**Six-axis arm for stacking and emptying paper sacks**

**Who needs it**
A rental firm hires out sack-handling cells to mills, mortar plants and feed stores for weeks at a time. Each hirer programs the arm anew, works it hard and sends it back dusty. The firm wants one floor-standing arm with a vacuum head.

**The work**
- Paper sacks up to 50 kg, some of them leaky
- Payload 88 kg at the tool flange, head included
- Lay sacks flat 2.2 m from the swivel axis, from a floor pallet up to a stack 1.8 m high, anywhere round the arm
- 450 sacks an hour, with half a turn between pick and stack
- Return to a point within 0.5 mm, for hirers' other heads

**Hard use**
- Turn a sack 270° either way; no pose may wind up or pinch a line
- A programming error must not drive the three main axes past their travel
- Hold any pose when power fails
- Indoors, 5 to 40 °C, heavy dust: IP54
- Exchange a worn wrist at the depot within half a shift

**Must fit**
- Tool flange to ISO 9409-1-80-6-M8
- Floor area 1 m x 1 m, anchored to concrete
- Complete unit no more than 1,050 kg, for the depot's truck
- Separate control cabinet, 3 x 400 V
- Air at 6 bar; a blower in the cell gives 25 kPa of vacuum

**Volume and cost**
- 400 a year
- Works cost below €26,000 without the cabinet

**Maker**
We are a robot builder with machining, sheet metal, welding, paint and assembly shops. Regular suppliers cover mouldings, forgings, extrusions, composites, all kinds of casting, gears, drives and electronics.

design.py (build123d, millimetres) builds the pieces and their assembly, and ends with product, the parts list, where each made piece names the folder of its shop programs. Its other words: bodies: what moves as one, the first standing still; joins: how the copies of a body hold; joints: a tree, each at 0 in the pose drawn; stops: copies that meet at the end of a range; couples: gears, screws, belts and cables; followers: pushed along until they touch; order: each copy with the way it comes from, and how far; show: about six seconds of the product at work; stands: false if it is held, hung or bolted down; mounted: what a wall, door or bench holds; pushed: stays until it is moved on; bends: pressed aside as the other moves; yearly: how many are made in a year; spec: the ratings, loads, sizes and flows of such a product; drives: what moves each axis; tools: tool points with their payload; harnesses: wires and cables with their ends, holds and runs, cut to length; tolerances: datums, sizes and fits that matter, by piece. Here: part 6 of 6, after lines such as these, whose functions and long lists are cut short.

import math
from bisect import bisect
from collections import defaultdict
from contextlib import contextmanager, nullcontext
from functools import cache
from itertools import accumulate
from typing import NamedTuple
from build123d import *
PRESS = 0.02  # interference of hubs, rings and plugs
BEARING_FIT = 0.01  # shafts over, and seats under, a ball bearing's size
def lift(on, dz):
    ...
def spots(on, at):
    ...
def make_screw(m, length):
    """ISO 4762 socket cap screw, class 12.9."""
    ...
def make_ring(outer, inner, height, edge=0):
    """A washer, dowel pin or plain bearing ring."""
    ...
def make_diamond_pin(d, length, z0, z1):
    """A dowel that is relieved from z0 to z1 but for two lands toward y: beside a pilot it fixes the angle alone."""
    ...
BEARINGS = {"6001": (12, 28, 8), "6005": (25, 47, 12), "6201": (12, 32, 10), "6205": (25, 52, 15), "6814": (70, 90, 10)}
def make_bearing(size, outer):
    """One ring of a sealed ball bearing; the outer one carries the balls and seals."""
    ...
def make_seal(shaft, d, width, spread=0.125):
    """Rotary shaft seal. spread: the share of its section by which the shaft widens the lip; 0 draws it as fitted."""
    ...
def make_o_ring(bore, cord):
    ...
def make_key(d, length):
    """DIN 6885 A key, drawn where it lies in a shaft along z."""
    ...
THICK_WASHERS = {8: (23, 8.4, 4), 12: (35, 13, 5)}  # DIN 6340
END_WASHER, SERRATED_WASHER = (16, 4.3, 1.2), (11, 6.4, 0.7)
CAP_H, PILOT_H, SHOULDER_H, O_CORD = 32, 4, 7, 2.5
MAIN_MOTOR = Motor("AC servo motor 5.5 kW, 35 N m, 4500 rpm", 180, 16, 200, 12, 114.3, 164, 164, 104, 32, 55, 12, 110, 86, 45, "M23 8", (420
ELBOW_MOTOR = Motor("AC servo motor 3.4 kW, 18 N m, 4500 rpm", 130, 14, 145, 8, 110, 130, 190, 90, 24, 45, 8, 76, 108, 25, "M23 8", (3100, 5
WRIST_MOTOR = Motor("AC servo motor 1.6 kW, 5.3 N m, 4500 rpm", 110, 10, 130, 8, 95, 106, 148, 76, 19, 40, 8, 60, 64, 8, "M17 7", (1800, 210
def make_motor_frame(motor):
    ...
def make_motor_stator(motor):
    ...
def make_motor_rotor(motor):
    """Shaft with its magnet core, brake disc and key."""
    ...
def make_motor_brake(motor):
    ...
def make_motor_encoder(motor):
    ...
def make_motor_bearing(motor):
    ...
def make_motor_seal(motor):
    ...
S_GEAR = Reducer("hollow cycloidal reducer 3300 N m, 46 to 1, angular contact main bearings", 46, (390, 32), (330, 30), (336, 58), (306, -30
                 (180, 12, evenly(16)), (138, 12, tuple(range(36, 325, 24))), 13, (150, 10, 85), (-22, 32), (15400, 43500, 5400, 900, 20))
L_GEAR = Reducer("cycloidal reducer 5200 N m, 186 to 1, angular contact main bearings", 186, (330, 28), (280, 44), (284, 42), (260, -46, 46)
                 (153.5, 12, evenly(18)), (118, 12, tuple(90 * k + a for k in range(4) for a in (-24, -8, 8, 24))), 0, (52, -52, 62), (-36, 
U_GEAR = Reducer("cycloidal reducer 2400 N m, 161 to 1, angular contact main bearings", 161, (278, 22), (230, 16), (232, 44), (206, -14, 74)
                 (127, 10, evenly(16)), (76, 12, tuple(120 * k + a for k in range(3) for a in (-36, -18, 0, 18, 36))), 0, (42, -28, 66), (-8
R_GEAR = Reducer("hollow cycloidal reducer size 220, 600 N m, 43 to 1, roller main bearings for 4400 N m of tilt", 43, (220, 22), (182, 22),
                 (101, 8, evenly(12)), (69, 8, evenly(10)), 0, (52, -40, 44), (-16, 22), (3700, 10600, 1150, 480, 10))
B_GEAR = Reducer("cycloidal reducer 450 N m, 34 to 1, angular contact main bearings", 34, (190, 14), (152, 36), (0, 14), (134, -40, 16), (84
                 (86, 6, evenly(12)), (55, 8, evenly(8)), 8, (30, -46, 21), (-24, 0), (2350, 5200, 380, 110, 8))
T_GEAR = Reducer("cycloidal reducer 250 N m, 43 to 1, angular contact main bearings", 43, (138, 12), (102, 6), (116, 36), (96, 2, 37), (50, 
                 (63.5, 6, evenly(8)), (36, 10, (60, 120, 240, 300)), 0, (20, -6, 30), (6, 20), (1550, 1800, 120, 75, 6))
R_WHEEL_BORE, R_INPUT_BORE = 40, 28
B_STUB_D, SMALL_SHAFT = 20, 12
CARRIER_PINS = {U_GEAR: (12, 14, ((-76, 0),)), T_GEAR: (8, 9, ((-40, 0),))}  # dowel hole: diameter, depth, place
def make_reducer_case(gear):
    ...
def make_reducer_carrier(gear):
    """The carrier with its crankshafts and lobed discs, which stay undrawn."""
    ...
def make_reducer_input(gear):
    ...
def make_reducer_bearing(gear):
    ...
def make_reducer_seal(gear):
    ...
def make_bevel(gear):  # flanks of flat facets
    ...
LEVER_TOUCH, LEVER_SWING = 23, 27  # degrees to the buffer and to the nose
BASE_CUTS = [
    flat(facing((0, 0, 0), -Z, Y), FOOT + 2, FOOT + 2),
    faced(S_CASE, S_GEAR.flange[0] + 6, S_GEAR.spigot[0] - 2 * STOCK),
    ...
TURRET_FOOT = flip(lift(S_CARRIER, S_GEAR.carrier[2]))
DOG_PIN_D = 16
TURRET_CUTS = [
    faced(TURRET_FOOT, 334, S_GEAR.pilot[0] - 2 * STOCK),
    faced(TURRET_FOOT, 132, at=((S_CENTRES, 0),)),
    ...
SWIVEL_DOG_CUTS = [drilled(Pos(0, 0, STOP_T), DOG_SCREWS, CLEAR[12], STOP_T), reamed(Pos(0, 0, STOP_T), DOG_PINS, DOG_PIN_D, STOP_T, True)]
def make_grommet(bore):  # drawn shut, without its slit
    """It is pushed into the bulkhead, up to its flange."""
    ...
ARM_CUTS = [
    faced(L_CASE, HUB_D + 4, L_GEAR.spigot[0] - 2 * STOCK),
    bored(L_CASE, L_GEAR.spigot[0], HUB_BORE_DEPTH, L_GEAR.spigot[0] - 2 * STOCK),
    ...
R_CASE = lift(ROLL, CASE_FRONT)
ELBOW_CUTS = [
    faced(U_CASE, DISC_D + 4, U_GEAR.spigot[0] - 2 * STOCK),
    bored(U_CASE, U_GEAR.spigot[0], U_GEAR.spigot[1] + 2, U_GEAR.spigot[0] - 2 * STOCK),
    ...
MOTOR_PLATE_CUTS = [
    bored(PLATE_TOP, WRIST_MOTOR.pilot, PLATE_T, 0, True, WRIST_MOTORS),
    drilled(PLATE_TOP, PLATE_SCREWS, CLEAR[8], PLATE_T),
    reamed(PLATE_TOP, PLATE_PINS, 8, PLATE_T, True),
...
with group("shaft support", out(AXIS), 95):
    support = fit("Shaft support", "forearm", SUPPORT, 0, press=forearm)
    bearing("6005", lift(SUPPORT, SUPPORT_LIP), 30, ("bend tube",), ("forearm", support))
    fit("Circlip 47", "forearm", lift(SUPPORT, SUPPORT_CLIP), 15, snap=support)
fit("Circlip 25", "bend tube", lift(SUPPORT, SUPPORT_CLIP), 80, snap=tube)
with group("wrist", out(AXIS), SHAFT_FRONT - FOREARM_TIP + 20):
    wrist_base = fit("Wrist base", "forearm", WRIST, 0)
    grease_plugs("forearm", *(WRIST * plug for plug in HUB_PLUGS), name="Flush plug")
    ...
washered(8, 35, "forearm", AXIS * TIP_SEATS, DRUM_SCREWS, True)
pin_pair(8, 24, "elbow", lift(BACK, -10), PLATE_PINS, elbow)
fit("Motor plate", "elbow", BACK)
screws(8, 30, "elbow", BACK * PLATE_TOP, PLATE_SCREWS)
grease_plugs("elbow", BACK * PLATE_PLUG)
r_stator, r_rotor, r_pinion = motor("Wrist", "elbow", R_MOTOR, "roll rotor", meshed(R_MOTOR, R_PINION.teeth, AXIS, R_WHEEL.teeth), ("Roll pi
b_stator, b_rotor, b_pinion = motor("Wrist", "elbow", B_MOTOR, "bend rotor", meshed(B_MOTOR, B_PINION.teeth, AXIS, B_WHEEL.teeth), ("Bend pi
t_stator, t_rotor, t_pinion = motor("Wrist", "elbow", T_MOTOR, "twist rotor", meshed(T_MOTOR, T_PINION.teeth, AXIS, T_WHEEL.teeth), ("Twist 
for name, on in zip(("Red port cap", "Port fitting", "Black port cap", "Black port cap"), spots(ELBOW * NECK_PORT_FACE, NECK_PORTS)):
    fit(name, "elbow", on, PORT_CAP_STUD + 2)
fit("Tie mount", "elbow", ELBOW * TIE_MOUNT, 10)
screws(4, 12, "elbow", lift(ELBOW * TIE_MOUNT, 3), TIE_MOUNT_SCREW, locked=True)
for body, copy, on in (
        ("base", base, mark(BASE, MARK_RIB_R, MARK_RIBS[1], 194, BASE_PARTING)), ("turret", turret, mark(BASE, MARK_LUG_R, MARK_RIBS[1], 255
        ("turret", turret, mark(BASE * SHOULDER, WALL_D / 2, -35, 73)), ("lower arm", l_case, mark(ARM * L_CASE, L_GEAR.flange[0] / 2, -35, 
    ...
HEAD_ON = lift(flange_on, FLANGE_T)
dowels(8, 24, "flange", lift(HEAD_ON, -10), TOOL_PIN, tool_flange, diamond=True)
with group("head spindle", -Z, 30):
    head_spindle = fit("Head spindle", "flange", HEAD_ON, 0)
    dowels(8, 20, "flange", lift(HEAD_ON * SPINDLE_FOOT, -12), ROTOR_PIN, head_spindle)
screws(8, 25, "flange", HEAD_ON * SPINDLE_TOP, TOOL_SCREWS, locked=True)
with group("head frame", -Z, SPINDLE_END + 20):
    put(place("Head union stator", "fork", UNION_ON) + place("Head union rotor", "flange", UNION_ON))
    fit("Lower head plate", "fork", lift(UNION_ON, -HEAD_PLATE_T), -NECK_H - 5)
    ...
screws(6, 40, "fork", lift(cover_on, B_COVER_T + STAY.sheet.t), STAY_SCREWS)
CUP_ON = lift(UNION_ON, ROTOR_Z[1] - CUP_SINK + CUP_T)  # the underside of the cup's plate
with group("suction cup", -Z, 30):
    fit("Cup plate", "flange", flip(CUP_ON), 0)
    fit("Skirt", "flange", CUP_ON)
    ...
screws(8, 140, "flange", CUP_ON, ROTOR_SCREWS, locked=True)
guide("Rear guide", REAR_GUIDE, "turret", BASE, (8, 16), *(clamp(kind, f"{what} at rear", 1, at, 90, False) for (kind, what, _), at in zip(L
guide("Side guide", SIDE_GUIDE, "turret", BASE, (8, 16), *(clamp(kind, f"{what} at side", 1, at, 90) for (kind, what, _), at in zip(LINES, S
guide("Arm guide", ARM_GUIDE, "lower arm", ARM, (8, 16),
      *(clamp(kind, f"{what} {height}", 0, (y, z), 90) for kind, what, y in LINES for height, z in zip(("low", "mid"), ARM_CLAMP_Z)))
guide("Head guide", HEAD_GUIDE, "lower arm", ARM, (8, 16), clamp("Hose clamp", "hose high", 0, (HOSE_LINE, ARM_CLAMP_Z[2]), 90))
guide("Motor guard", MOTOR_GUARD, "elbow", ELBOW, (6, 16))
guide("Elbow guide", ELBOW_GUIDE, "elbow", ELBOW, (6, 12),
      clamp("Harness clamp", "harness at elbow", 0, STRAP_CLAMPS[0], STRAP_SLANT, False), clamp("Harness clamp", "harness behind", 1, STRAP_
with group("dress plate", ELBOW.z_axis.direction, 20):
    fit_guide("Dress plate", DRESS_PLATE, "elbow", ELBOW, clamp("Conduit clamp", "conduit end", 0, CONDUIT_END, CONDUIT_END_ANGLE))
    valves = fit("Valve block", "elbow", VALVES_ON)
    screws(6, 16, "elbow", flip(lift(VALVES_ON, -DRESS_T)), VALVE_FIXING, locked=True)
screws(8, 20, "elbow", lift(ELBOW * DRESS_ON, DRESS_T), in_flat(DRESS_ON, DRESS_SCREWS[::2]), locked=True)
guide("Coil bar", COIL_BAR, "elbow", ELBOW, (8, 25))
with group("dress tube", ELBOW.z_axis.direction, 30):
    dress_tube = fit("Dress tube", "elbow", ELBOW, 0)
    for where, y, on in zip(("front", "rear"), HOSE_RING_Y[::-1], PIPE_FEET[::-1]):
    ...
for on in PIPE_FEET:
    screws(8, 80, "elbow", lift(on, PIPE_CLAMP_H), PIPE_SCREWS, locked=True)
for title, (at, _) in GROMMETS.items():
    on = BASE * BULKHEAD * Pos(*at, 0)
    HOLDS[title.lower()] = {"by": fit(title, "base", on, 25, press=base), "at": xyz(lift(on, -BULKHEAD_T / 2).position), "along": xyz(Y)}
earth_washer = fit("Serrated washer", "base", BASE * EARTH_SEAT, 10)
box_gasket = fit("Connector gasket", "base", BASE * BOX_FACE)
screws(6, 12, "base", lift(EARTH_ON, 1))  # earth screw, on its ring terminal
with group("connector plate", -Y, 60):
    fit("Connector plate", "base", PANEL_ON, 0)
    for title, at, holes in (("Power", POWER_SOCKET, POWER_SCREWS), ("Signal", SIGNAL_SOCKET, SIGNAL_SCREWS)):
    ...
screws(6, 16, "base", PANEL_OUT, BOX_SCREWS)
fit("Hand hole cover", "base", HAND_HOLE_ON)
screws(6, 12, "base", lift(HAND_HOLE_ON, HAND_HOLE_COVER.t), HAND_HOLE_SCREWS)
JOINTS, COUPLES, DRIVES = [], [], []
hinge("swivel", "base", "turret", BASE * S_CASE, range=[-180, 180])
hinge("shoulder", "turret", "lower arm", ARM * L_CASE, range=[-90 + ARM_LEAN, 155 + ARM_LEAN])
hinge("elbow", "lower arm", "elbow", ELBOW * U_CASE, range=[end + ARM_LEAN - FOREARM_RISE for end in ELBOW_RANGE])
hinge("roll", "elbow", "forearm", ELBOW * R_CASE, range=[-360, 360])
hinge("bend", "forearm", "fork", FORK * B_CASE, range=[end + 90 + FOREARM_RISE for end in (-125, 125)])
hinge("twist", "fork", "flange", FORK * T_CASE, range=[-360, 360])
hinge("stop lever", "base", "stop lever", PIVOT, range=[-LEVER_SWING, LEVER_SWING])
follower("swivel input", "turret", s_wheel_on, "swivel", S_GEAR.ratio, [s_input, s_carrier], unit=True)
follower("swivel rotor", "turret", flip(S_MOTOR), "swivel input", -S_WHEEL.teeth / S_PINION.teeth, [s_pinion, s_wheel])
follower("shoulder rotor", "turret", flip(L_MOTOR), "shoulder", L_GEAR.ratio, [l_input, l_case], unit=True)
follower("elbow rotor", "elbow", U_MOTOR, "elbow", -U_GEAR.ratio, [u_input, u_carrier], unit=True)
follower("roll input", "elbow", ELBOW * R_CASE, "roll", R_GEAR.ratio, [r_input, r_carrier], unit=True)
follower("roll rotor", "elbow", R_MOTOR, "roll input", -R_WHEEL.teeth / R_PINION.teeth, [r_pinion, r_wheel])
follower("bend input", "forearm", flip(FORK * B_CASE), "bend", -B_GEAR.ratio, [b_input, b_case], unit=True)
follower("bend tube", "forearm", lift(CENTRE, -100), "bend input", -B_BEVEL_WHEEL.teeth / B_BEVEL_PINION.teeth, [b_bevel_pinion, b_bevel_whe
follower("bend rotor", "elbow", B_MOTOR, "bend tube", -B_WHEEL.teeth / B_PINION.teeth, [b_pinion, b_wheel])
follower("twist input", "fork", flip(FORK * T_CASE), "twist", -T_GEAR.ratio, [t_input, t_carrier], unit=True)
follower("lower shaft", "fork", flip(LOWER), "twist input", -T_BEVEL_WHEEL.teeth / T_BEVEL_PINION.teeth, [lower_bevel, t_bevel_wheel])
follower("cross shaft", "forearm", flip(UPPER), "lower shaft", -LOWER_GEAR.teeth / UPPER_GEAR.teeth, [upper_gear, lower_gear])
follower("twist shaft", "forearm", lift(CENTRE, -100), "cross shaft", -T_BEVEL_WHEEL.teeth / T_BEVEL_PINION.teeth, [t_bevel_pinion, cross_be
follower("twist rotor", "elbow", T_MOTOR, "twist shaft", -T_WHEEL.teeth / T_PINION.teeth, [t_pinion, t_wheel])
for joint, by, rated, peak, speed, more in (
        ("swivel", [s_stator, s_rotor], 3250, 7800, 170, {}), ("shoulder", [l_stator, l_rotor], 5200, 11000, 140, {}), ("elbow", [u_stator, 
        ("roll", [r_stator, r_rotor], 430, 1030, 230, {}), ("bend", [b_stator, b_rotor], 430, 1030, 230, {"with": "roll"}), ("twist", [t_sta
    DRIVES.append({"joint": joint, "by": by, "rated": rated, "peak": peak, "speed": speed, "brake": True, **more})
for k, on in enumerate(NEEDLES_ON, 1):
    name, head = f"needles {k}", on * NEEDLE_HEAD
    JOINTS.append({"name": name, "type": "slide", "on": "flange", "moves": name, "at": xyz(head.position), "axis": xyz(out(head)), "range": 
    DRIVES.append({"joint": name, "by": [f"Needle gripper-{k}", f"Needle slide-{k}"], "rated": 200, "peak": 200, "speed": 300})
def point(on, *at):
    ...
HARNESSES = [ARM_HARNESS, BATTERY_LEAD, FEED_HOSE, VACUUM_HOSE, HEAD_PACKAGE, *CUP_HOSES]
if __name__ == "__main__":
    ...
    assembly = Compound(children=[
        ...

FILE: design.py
        *[at * make_o_ring(146, O_CORD) for at in PLACES["O-ring 146"]],  # O-ring 146
        *[at * make_bearing("6001", False) for at in PLACES["Bearing 6001 inner"]],  # Bearing 6001 inner
        *[at * make_bearing("6001", True) for at in PLACES["Bearing 6001 outer"]],  # Bearing 6001 outer
        *[at * make_key(SMALL_SHAFT, 16) for at in PLACES["Key 4x16"]],  # Key 4x16
        *[at * make_bevel(T_BEVEL_WHEEL) for at in PLACES["Twist bevel wheel"]],  # Twist bevel wheel
        *[at * make_seal(70, 85, 8, 0) for at in PLACES["Fork seal"]],  # Fork seal
        *[at * make_bearing("6814", False) for at in PLACES["Bearing 6814 inner"]],  # Bearing 6814 inner
        *[at * make_bearing("6814", True) for at in PLACES["Bearing 6814 outer"]],  # Bearing 6814 outer
        *[at * make_reducer_case(T_GEAR) for at in PLACES["Twist reducer case"]],  # Twist reducer case
        *[at * make_reducer_carrier(T_GEAR) for at in PLACES["Twist reducer carrier"]],  # Twist reducer carrier
        *[at * make_reducer_input(T_GEAR) for at in PLACES["Twist reducer input"]],  # Twist reducer input
        *[at * make_reducer_bearing(T_GEAR) for at in PLACES["Twist reducer bearing"]],  # Twist reducer bearing
        *[at * make_reducer_seal(T_GEAR) for at in PLACES["Twist reducer seal"]],  # Twist reducer seal
        *[at * make_o_ring(104, O_CORD) for at in PLACES["O-ring 104"]],  # O-ring 104
        *[at * make_key(R_WHEEL_BORE, 14) for at in PLACES["Key 8x14"]],  # Key 8x14
        *[at * make_key(B_STUB_D, 18) for at in PLACES["Key 6x18"]],  # Key 6x18
        *[at * make_key(TUBE_D, 10) for at in PLACES["Key 5x10"]],  # Key 5x10
        *[at * make_key(SMALL_SHAFT, 14) for at in PLACES["Key 4x14"]],  # Key 4x14
        *[at * make_ring(8, 0, 24, 0.8) for at in PLACES["Dowel 8x24"]],  # Dowel 8x24
        *[at * make_diamond_pin(8, 24, 10, 24) for at in PLACES["Diamond pin 8x24"]],  # Diamond pin 8x24
        *[at * make_ring(DOG_PIN_D + PRESS, 0, 40, 1.6) for at in PLACES["Dowel 16x40"]],  # Dowel 16x40
        *[at * make_diamond_pin(DOG_PIN_D, 40, 20, 40) for at in PLACES["Diamond pin 16x40"]],  # Diamond pin 16x40
        *[at * make_motor_frame(WRIST_MOTOR) for at in PLACES["Wrist motor frame"]],  # Wrist motor frame
        *[at * make_motor_stator(WRIST_MOTOR) for at in PLACES["Wrist motor stator"]],  # Wrist motor stator
        *[at * make_motor_brake(WRIST_MOTOR) for at in PLACES["Wrist motor brake"]],  # Wrist motor brake
        *[at * make_motor_encoder(WRIST_MOTOR) for at in PLACES["Wrist motor encoder"]],  # Wrist motor encoder
        *[at * make_motor_bearing(WRIST_MOTOR) for at in PLACES["Wrist motor bearing"]],  # Wrist motor bearing
        *[at * make_motor_seal(WRIST_MOTOR) for at in PLACES["Wrist motor seal"]],  # Wrist motor seal
        *[at * make_motor_rotor(WRIST_MOTOR) for at in PLACES["Wrist motor rotor"]],  # Wrist motor rotor
        *[at * make_o_ring(97, O_CORD) for at in PLACES["O-ring 97"]],  # O-ring 97
        *[at * make_ring(*THICK_WASHERS[8]) for at in PLACES["Washer M8"]],  # Washer M8
        *[at * make_port_cap() for at in PLACES["Black port cap"]],  # Black port cap
        *[at * make_port_cap() for at in PLACES["Red port cap"]],  # Red port cap
        *[at * make_port_fitting() for at in PLACES["Port fitting"]],  # Port fitting
        *[at * make_tie_mount() for at in PLACES["Tie mount"]],  # Tie mount
        *[at * make_diamond_pin(8, 20, 0, 8) for at in PLACES["Diamond pin 8x20"]],  # Diamond pin 8x20
        *[at * make_ring(8, 0, 20, 0.8) for at in PLACES["Dowel 8x20"]],  # Dowel 8x20
        *[at * make_head_unit() for at in PLACES["Vacuum switch"]],  # Vacuum switch
        *[at * make_head_unit() for at in PLACES["Blow-off valve"]],  # Blow-off valve
        *[at * make_head_stator() for at in PLACES["Head union stator"]],  # Head union stator
        *[at * make_head_rotor() for at in PLACES["Head union rotor"]],  # Head union rotor
        *[at * make_clamp(HOSE_CLAMP) for at in PLACES["Hose clamp"]],  # Hose clamp
        *[at * make_clamp(CONDUIT_CLAMP) for at in PLACES["Conduit clamp"]],  # Conduit clamp
        *[at * make_push_in_fitting() for at in PLACES["Push-in fitting"]],  # Push-in fitting
        *[at * make_coupling(*HOSE_COUPLING, tails=1) for at in PLACES["Hose tail"]],  # Hose tail
        *[at * make_skirt() for at in PLACES["Skirt"]],  # Skirt
        *[at * make_needle_gripper() for at in PLACES["Needle gripper"]],  # Needle gripper
        *[at * make_needle_slide() for at in PLACES["Needle slide"]],  # Needle slide
        *[at * make_clamp(HARNESS_CLAMP) for at in PLACES["Harness clamp"]],  # Harness clamp
        *[at * make_valve_block() for at in PLACES["Valve block"]],  # Valve block
        *[at * make_twin_ring() for at in PLACES["Twin ring"]],  # Twin ring
        *[at * make_pipe_clamp(PIPE_D) for at in PLACES["Pipe clamp"]],  # Pipe clamp
        *[at * make_standpipe_clamp() for at in PLACES["Standpipe clamp"]],  # Standpipe clamp
        *[at * make_ring(*STANDPIPE_SPACER) for at in PLACES["Spacer sleeve"]],  # Spacer sleeve
        *[at * make_union_housing() for at in PLACES["Union housing"]],  # Union housing
        *[at * make_union_rotor() for at in PLACES["Union rotor"]],  # Union rotor
        *[at * make_ring(*UNION_SLEEVE) for at in PLACES["Union sleeve"]],  # Union sleeve
        *[at * make_band_clamp(UNION_SLEEVE[0] - 0.6) for at in PLACES["Sleeve clamp"]],  # Sleeve clamp
        *[at * make_tube_plug() for at in PLACES["Tube plug"]],  # Tube plug
        *[at * make_clamp(CONDUIT_RING) for at in PLACES["Conduit ring"]],  # Conduit ring
        *[at * make_clamp(HOSE_RING) for at in PLACES["Hose ring"]],  # Hose ring
        *[at * make_grommet(GROMMETS["Harness grommet"][1]) for at in PLACES["Harness grommet"]],  # Harness grommet
        *[at * make_grommet(GROMMETS["Hose grommet"][1]) for at in PLACES["Hose grommet"]],  # Hose grommet
        *[at * make_ring(*SERRATED_WASHER) for at in PLACES["Serrated washer"]],  # Serrated washer
        *[at * make_socket(POWER_CUTOUT, POWER_SCREWS) for at in PLACES["Power socket"]],  # Power socket
        *[at * make_socket(SIGNAL_CUTOUT, SIGNAL_SCREWS) for at in PLACES["Signal socket"]],  # Signal socket
        *[at * make_coupling(*AIR_COUPLING) for at in PLACES["Air coupling"]],  # Air coupling
        *[at * make_lock_nut(AIR_COUPLING[0]) for at in PLACES["Air coupling nut"]],  # Air coupling nut
        *[at * make_coupling(*HOSE_COUPLING) for at in PLACES["Hose coupling"]],  # Hose coupling
        *[at * make_lock_nut(HOSE_COUPLING[0]) for at in PLACES["Hose coupling nut"]],  # Hose coupling nut
        *[at * make_lock_nut(20) for at in PLACES["Port cap nut"]],  # Port cap nut
        *[at * make_spacer() for at in PLACES["Standoff"]],  # Standoff
        *[at * make_battery() for at in PLACES["Backup battery"]],  # Backup battery
        *[at * make_screw(6, 25) for at in PLACES["Screw M6x25 with thread lock"]],  # Screw M6x25 with thread lock
        *[at * make_screw(12, 60) for at in PLACES["Screw M12x60"]],  # Screw M12x60
        *[at * make_screw(12, 60) for at in PLACES["Screw M12x60 with thread lock"]],  # Screw M12x60 with thread lock
        *[at * make_screw(12, 110) for at in PLACES["Screw M12x110"]],  # Screw M12x110
        *[at * make_screw(20, 60) for at in PLACES["Screw M20x60"]],  # Screw M20x60
        *[at * make_screw(5, 16) for at in PLACES["Screw M5x16"]],  # Screw M5x16
        *[at * make_screw(12, 20) for at in PLACES["Screw M12x20 with thread lock"]],  # Screw M12x20 with thread lock
        *[at * make_screw(12, 35) for at in PLACES["Screw M12x35 with thread lock"]],  # Screw M12x35 with thread lock
        *[at * make_screw(12, 40) for at in PLACES["Screw M12x40"]],  # Screw M12x40
        *[at * make_screw(12, 50) for at in PLACES["Screw M12x50"]],  # Screw M12x50
        *[at * make_screw(5, 12) for at in PLACES["Screw M5x12"]],  # Screw M5x12
        *[at * make_screw(12, 45) for at in PLACES["Screw M12x45"]],  # Screw M12x45
        *[at * make_screw(10, 40) for at in PLACES["Screw M10x40"]],  # Screw M10x40
        *[at * make_screw(8, 35) for at in PLACES["Screw M8x35"]],  # Screw M8x35
        *[at * make_screw(8, 40) for at in PLACES["Screw M8x40"]],  # Screw M8x40
        *[at * make_screw(4, 10) for at in PLACES["Screw M4x10 with thread lock"]],  # Screw M4x10 with thread lock
        *[at * make_screw(4, 12) for at in PLACES["Screw M4x12 with thread lock"]],  # Screw M4x12 with thread lock
        *[at * make_screw(10, 25) for at in PLACES["Screw M10x25 with thread lock"]],  # Screw M10x25 with thread lock
        *[at * make_screw(8, 30) for at in PLACES["Screw M8x30 with thread lock"]],  # Screw M8x30 with thread lock
        *[at * make_screw(8, 30) for at in PLACES["Screw M8x30"]],  # Screw M8x30
        *[at * make_screw(8, 60) for at in PLACES["Screw M8x60"]],  # Screw M8x60
        *[at * make_screw(6, 35) for at in PLACES["Screw M6x35"]],  # Screw M6x35
        *[at * make_screw(5, 35) for at in PLACES["Screw M5x35"]],  # Screw M5x35
        *[at * make_screw(8, 25) for at in PLACES["Screw M8x25 with thread lock"]],  # Screw M8x25 with thread lock
        *[at * make_screw(8, 70) for at in PLACES["Screw M8x70 with thread lock"]],  # Screw M8x70 with thread lock
        *[at * make_screw(8, 50) for at in PLACES["Screw M8x50 with thread lock"]],  # Screw M8x50 with thread lock
        *[at * make_screw(6, 12) for at in PLACES["Screw M6x12 with thread lock"]],  # Screw M6x12 with thread lock
        *[at * make_screw(8, 20) for at in PLACES["Screw M8x20 with thread lock"]],  # Screw M8x20 with thread lock
        *[at * make_screw(8, 16) for at in PLACES["Screw M8x16 with thread lock"]],  # Screw M8x16 with thread lock
        *[at * make_screw(6, 16) for at in PLACES["Screw M6x16 with thread lock"]],  # Screw M6x16 with thread lock
        *[at * make_screw(6, 16) for at in PLACES["Screw M6x16"]],  # Screw M6x16
        *[at * make_screw(6, 12) for at in PLACES["Screw M6x12"]],  # Screw M6x12
        *[at * make_screw(8, 80) for at in PLACES["Screw M8x80 with thread lock"]],  # Screw M8x80 with thread lock
        *[at * make_screw(8, 100) for at in PLACES["Screw M8x100 with thread lock"]],  # Screw M8x100 with thread lock
        *[at * make_screw(8, 140) for at in PLACES["Screw M8x140 with thread lock"]],  # Screw M8x140 with thread lock
        *[at * make_screw(6, 20) for at in PLACES["Screw M6x20"]],  # Screw M6x20
        *[at * make_screw(6, 20) for at in PLACES["Screw M6x20 with thread lock"]],  # Screw M6x20 with thread lock
        *[at * make_screw(6, 40) for at in PLACES["Screw M6x40"]],  # Screw M6x40
        *[at * make_screw(10, 50) for at in PLACES["Screw M10x50"]],  # Screw M10x50
        *[at * make_screw(4, 8) for at in PLACES["Screw M4x8"]],  # Screw M4x8
        *[at * make_screw(3, 8) for at in PLACES["Screw M3x8"]],  # Screw M3x8
        *[at * make_screw(3, 6) for at in PLACES["Screw M3x6"]],  # Screw M3x6
    ])


def drawing(cuts, datums, zones):
    """Every seat and pin hole is H7. datums: points on the locating faces, each a frame, a radius and a depth. zones: of position, by diameter."""
    located = [on for on, _, _ in datums]
    features = [{"at": xyz(lift(at, -cut.depth / 2).position), "d": cut.d, "size": "H7", **({"position": zones[cut.d]} if cut.d in zones and cut.on not in located else {})}
                for cut in cuts if cut.kind == "bore" or cut.kind == "ream" and cut.d in zones for at in spots(cut.on, cut.at)]
    return {"general": "ISO 2768-mK", "features": features, **({"datums": [point(on, 0, r, -depth) for on, r, depth in datums]} if datums else {})}


def register(on, d, face):
    """A flange face, so far outside its bore, and that bore."""
    return (on, d / 2 + face, 0), (on, d / 2, 3)


# A mesh keeps 0.04 of its 0.12 of backlash with its centres 0.11 too close. Seats that share a shaft are finished in one set-up, or from a spigot in the first
GEAR_ZONE, PIN_ZONE, LINE_ZONE = 0.06, 0.04, 0.03
TOLERANCES = {
    "Base": drawing(BASE_CUTS, (), {}),
    "Turret": drawing(TURRET_CUTS, register(TURRET_FOOT, S_GEAR.pilot[0], 35), {MAIN_MOTOR.pilot: LINE_ZONE, L_GEAR.pilot[0]: LINE_ZONE, DOG_PIN_D: 0.1}),
    "Swivel dog": drawing(SWIVEL_DOG_CUTS, (), {DOG_PIN_D: 0.1}),
    "Lower arm": drawing(ARM_CUTS, (), {CARRIER_PINS[U_GEAR][0]: 0.11}),
    "Elbow housing": drawing(ELBOW_CUTS, register(R_CASE, R_GEAR.spigot[0], 5), {8: PIN_ZONE, U_GEAR.spigot[0]: LINE_ZONE, ELBOW_MOTOR.pilot: LINE_ZONE}),
    "Motor plate": drawing(MOTOR_PLATE_CUTS, (), {8: PIN_ZONE, WRIST_MOTOR.pilot: PIN_ZONE}),
    "Forearm": drawing(FOREARM_CUTS, register(FOREARM_BACK, R_GEAR.pilot[0], 8), {DRUM_PILOT: 0.12}),
    "Wrist base": drawing(WRIST_BASE_CUTS, register(HUB_RIGHT_FACE, B_GEAR.pilot[0], 5), {TRUNNION_PILOT: LINE_ZONE, NECK_BORE: GEAR_ZONE}),
    "Wrist fork": drawing(FORK_CUTS, register(B_CASE, B_GEAR.spigot[0], 4), {BEARINGS["6814"][1] - BEARING_FIT: LINE_ZONE, CARTRIDGE_D: GEAR_ZONE, T_GEAR.spigot[0]: GEAR_ZONE}),
    "Tool flange": drawing(TOOL_FLANGE.cuts, (), {8: PIN_ZONE})}

for name, piece in {"Trunnion": TRUNNION, "Cartridge": CARTRIDGE}.items():
    (_, low), (_, high) = piece.outside[0], piece.outside[-1]
    TOLERANCES[name] = {"general": "ISO 2768-fK", "features": [{"at": [0, 0, z], "d": 2 * r, "size": [-0.005, 0.005], "position": 0.02} for r, z in ((TRUNNION_SEAT, low + 4), (SLIDING_SEAT, high - 4))]}

product = {
    "name": "Six-axis sack-handling arm",
    "yearly": 400,
    "pieces": PIECES,
    "bodies": dict(BODIES),
    "joins": JOINS,
    "joints": JOINTS,
    "couples": COUPLES,
    "followers": [{"joint": "stop lever", "between": [stop_lever, swivel_dog], "pushed": True}],
    "stops": [*({"joint": "stop lever", "at": angle, "between": [stop_lever, base]} for angle in (LEVER_SWING, -LEVER_SWING)),
              *({"joint": f"needles {k}", "at": at, "between": [f"Needle slide-{k}", f"Needle gripper-{k}"]} for k in (1, 2) for at in (0, NEEDLE_STROKE))],
    "bends": [[buffer, stop_lever] for buffer in lever_buffers],
    "drives": DRIVES,
    "tools": [{"on": tool_flange, "at": xyz(HEAD_ON.position), "payload_kg": 88}],  # of the bare flange; the head counts toward it
    "harnesses": HARNESSES,
    "order": STEPS[0],
    "show": [
        {"move": {"swivel": 70, "shoulder": 20, "elbow": 20, "twist": 50}, "seconds": 1.1},
        {"move": {"swivel": 95, "shoulder": 58, "elbow": 3, "bend": 55, "twist": 60}, "seconds": 1.1},
        {"move": {"needles 1": NEEDLE_STROKE, "needles 2": NEEDLE_STROKE}, "seconds": 0.2},
        {"move": {"swivel": 80, "shoulder": 30, "elbow": 8, "bend": 22}, "seconds": 0.8},
        {"move": {"swivel": -85, "shoulder": 45, "elbow": 16, "bend": 29, "twist": -40}, "seconds": 1.5},
        {"move": {"roll": 30}, "seconds": 0.5},
        {"move": {"needles 1": 0, "needles 2": 0}, "seconds": 0.2},
        {"move": {"swivel": 0, "shoulder": 0, "elbow": 0, "roll": 0, "bend": 0, "twist": 0}, "seconds": 1.2}],
    "stands": False,
    "mounted": [floor_plate],
    "tolerances": TOLERANCES,
    "spec": {"grams": 920000,
             "mates": [[tool_flange, "PCD 80"]],
             "flows": [{"of": "air", "in": point(CUP_ON, 0, 0, SKIRT[1][0]), "out": point(SPIGOT_ON, 0, 0, HOSE_COUPLING[2] - 12), "bore": 27}]},
}
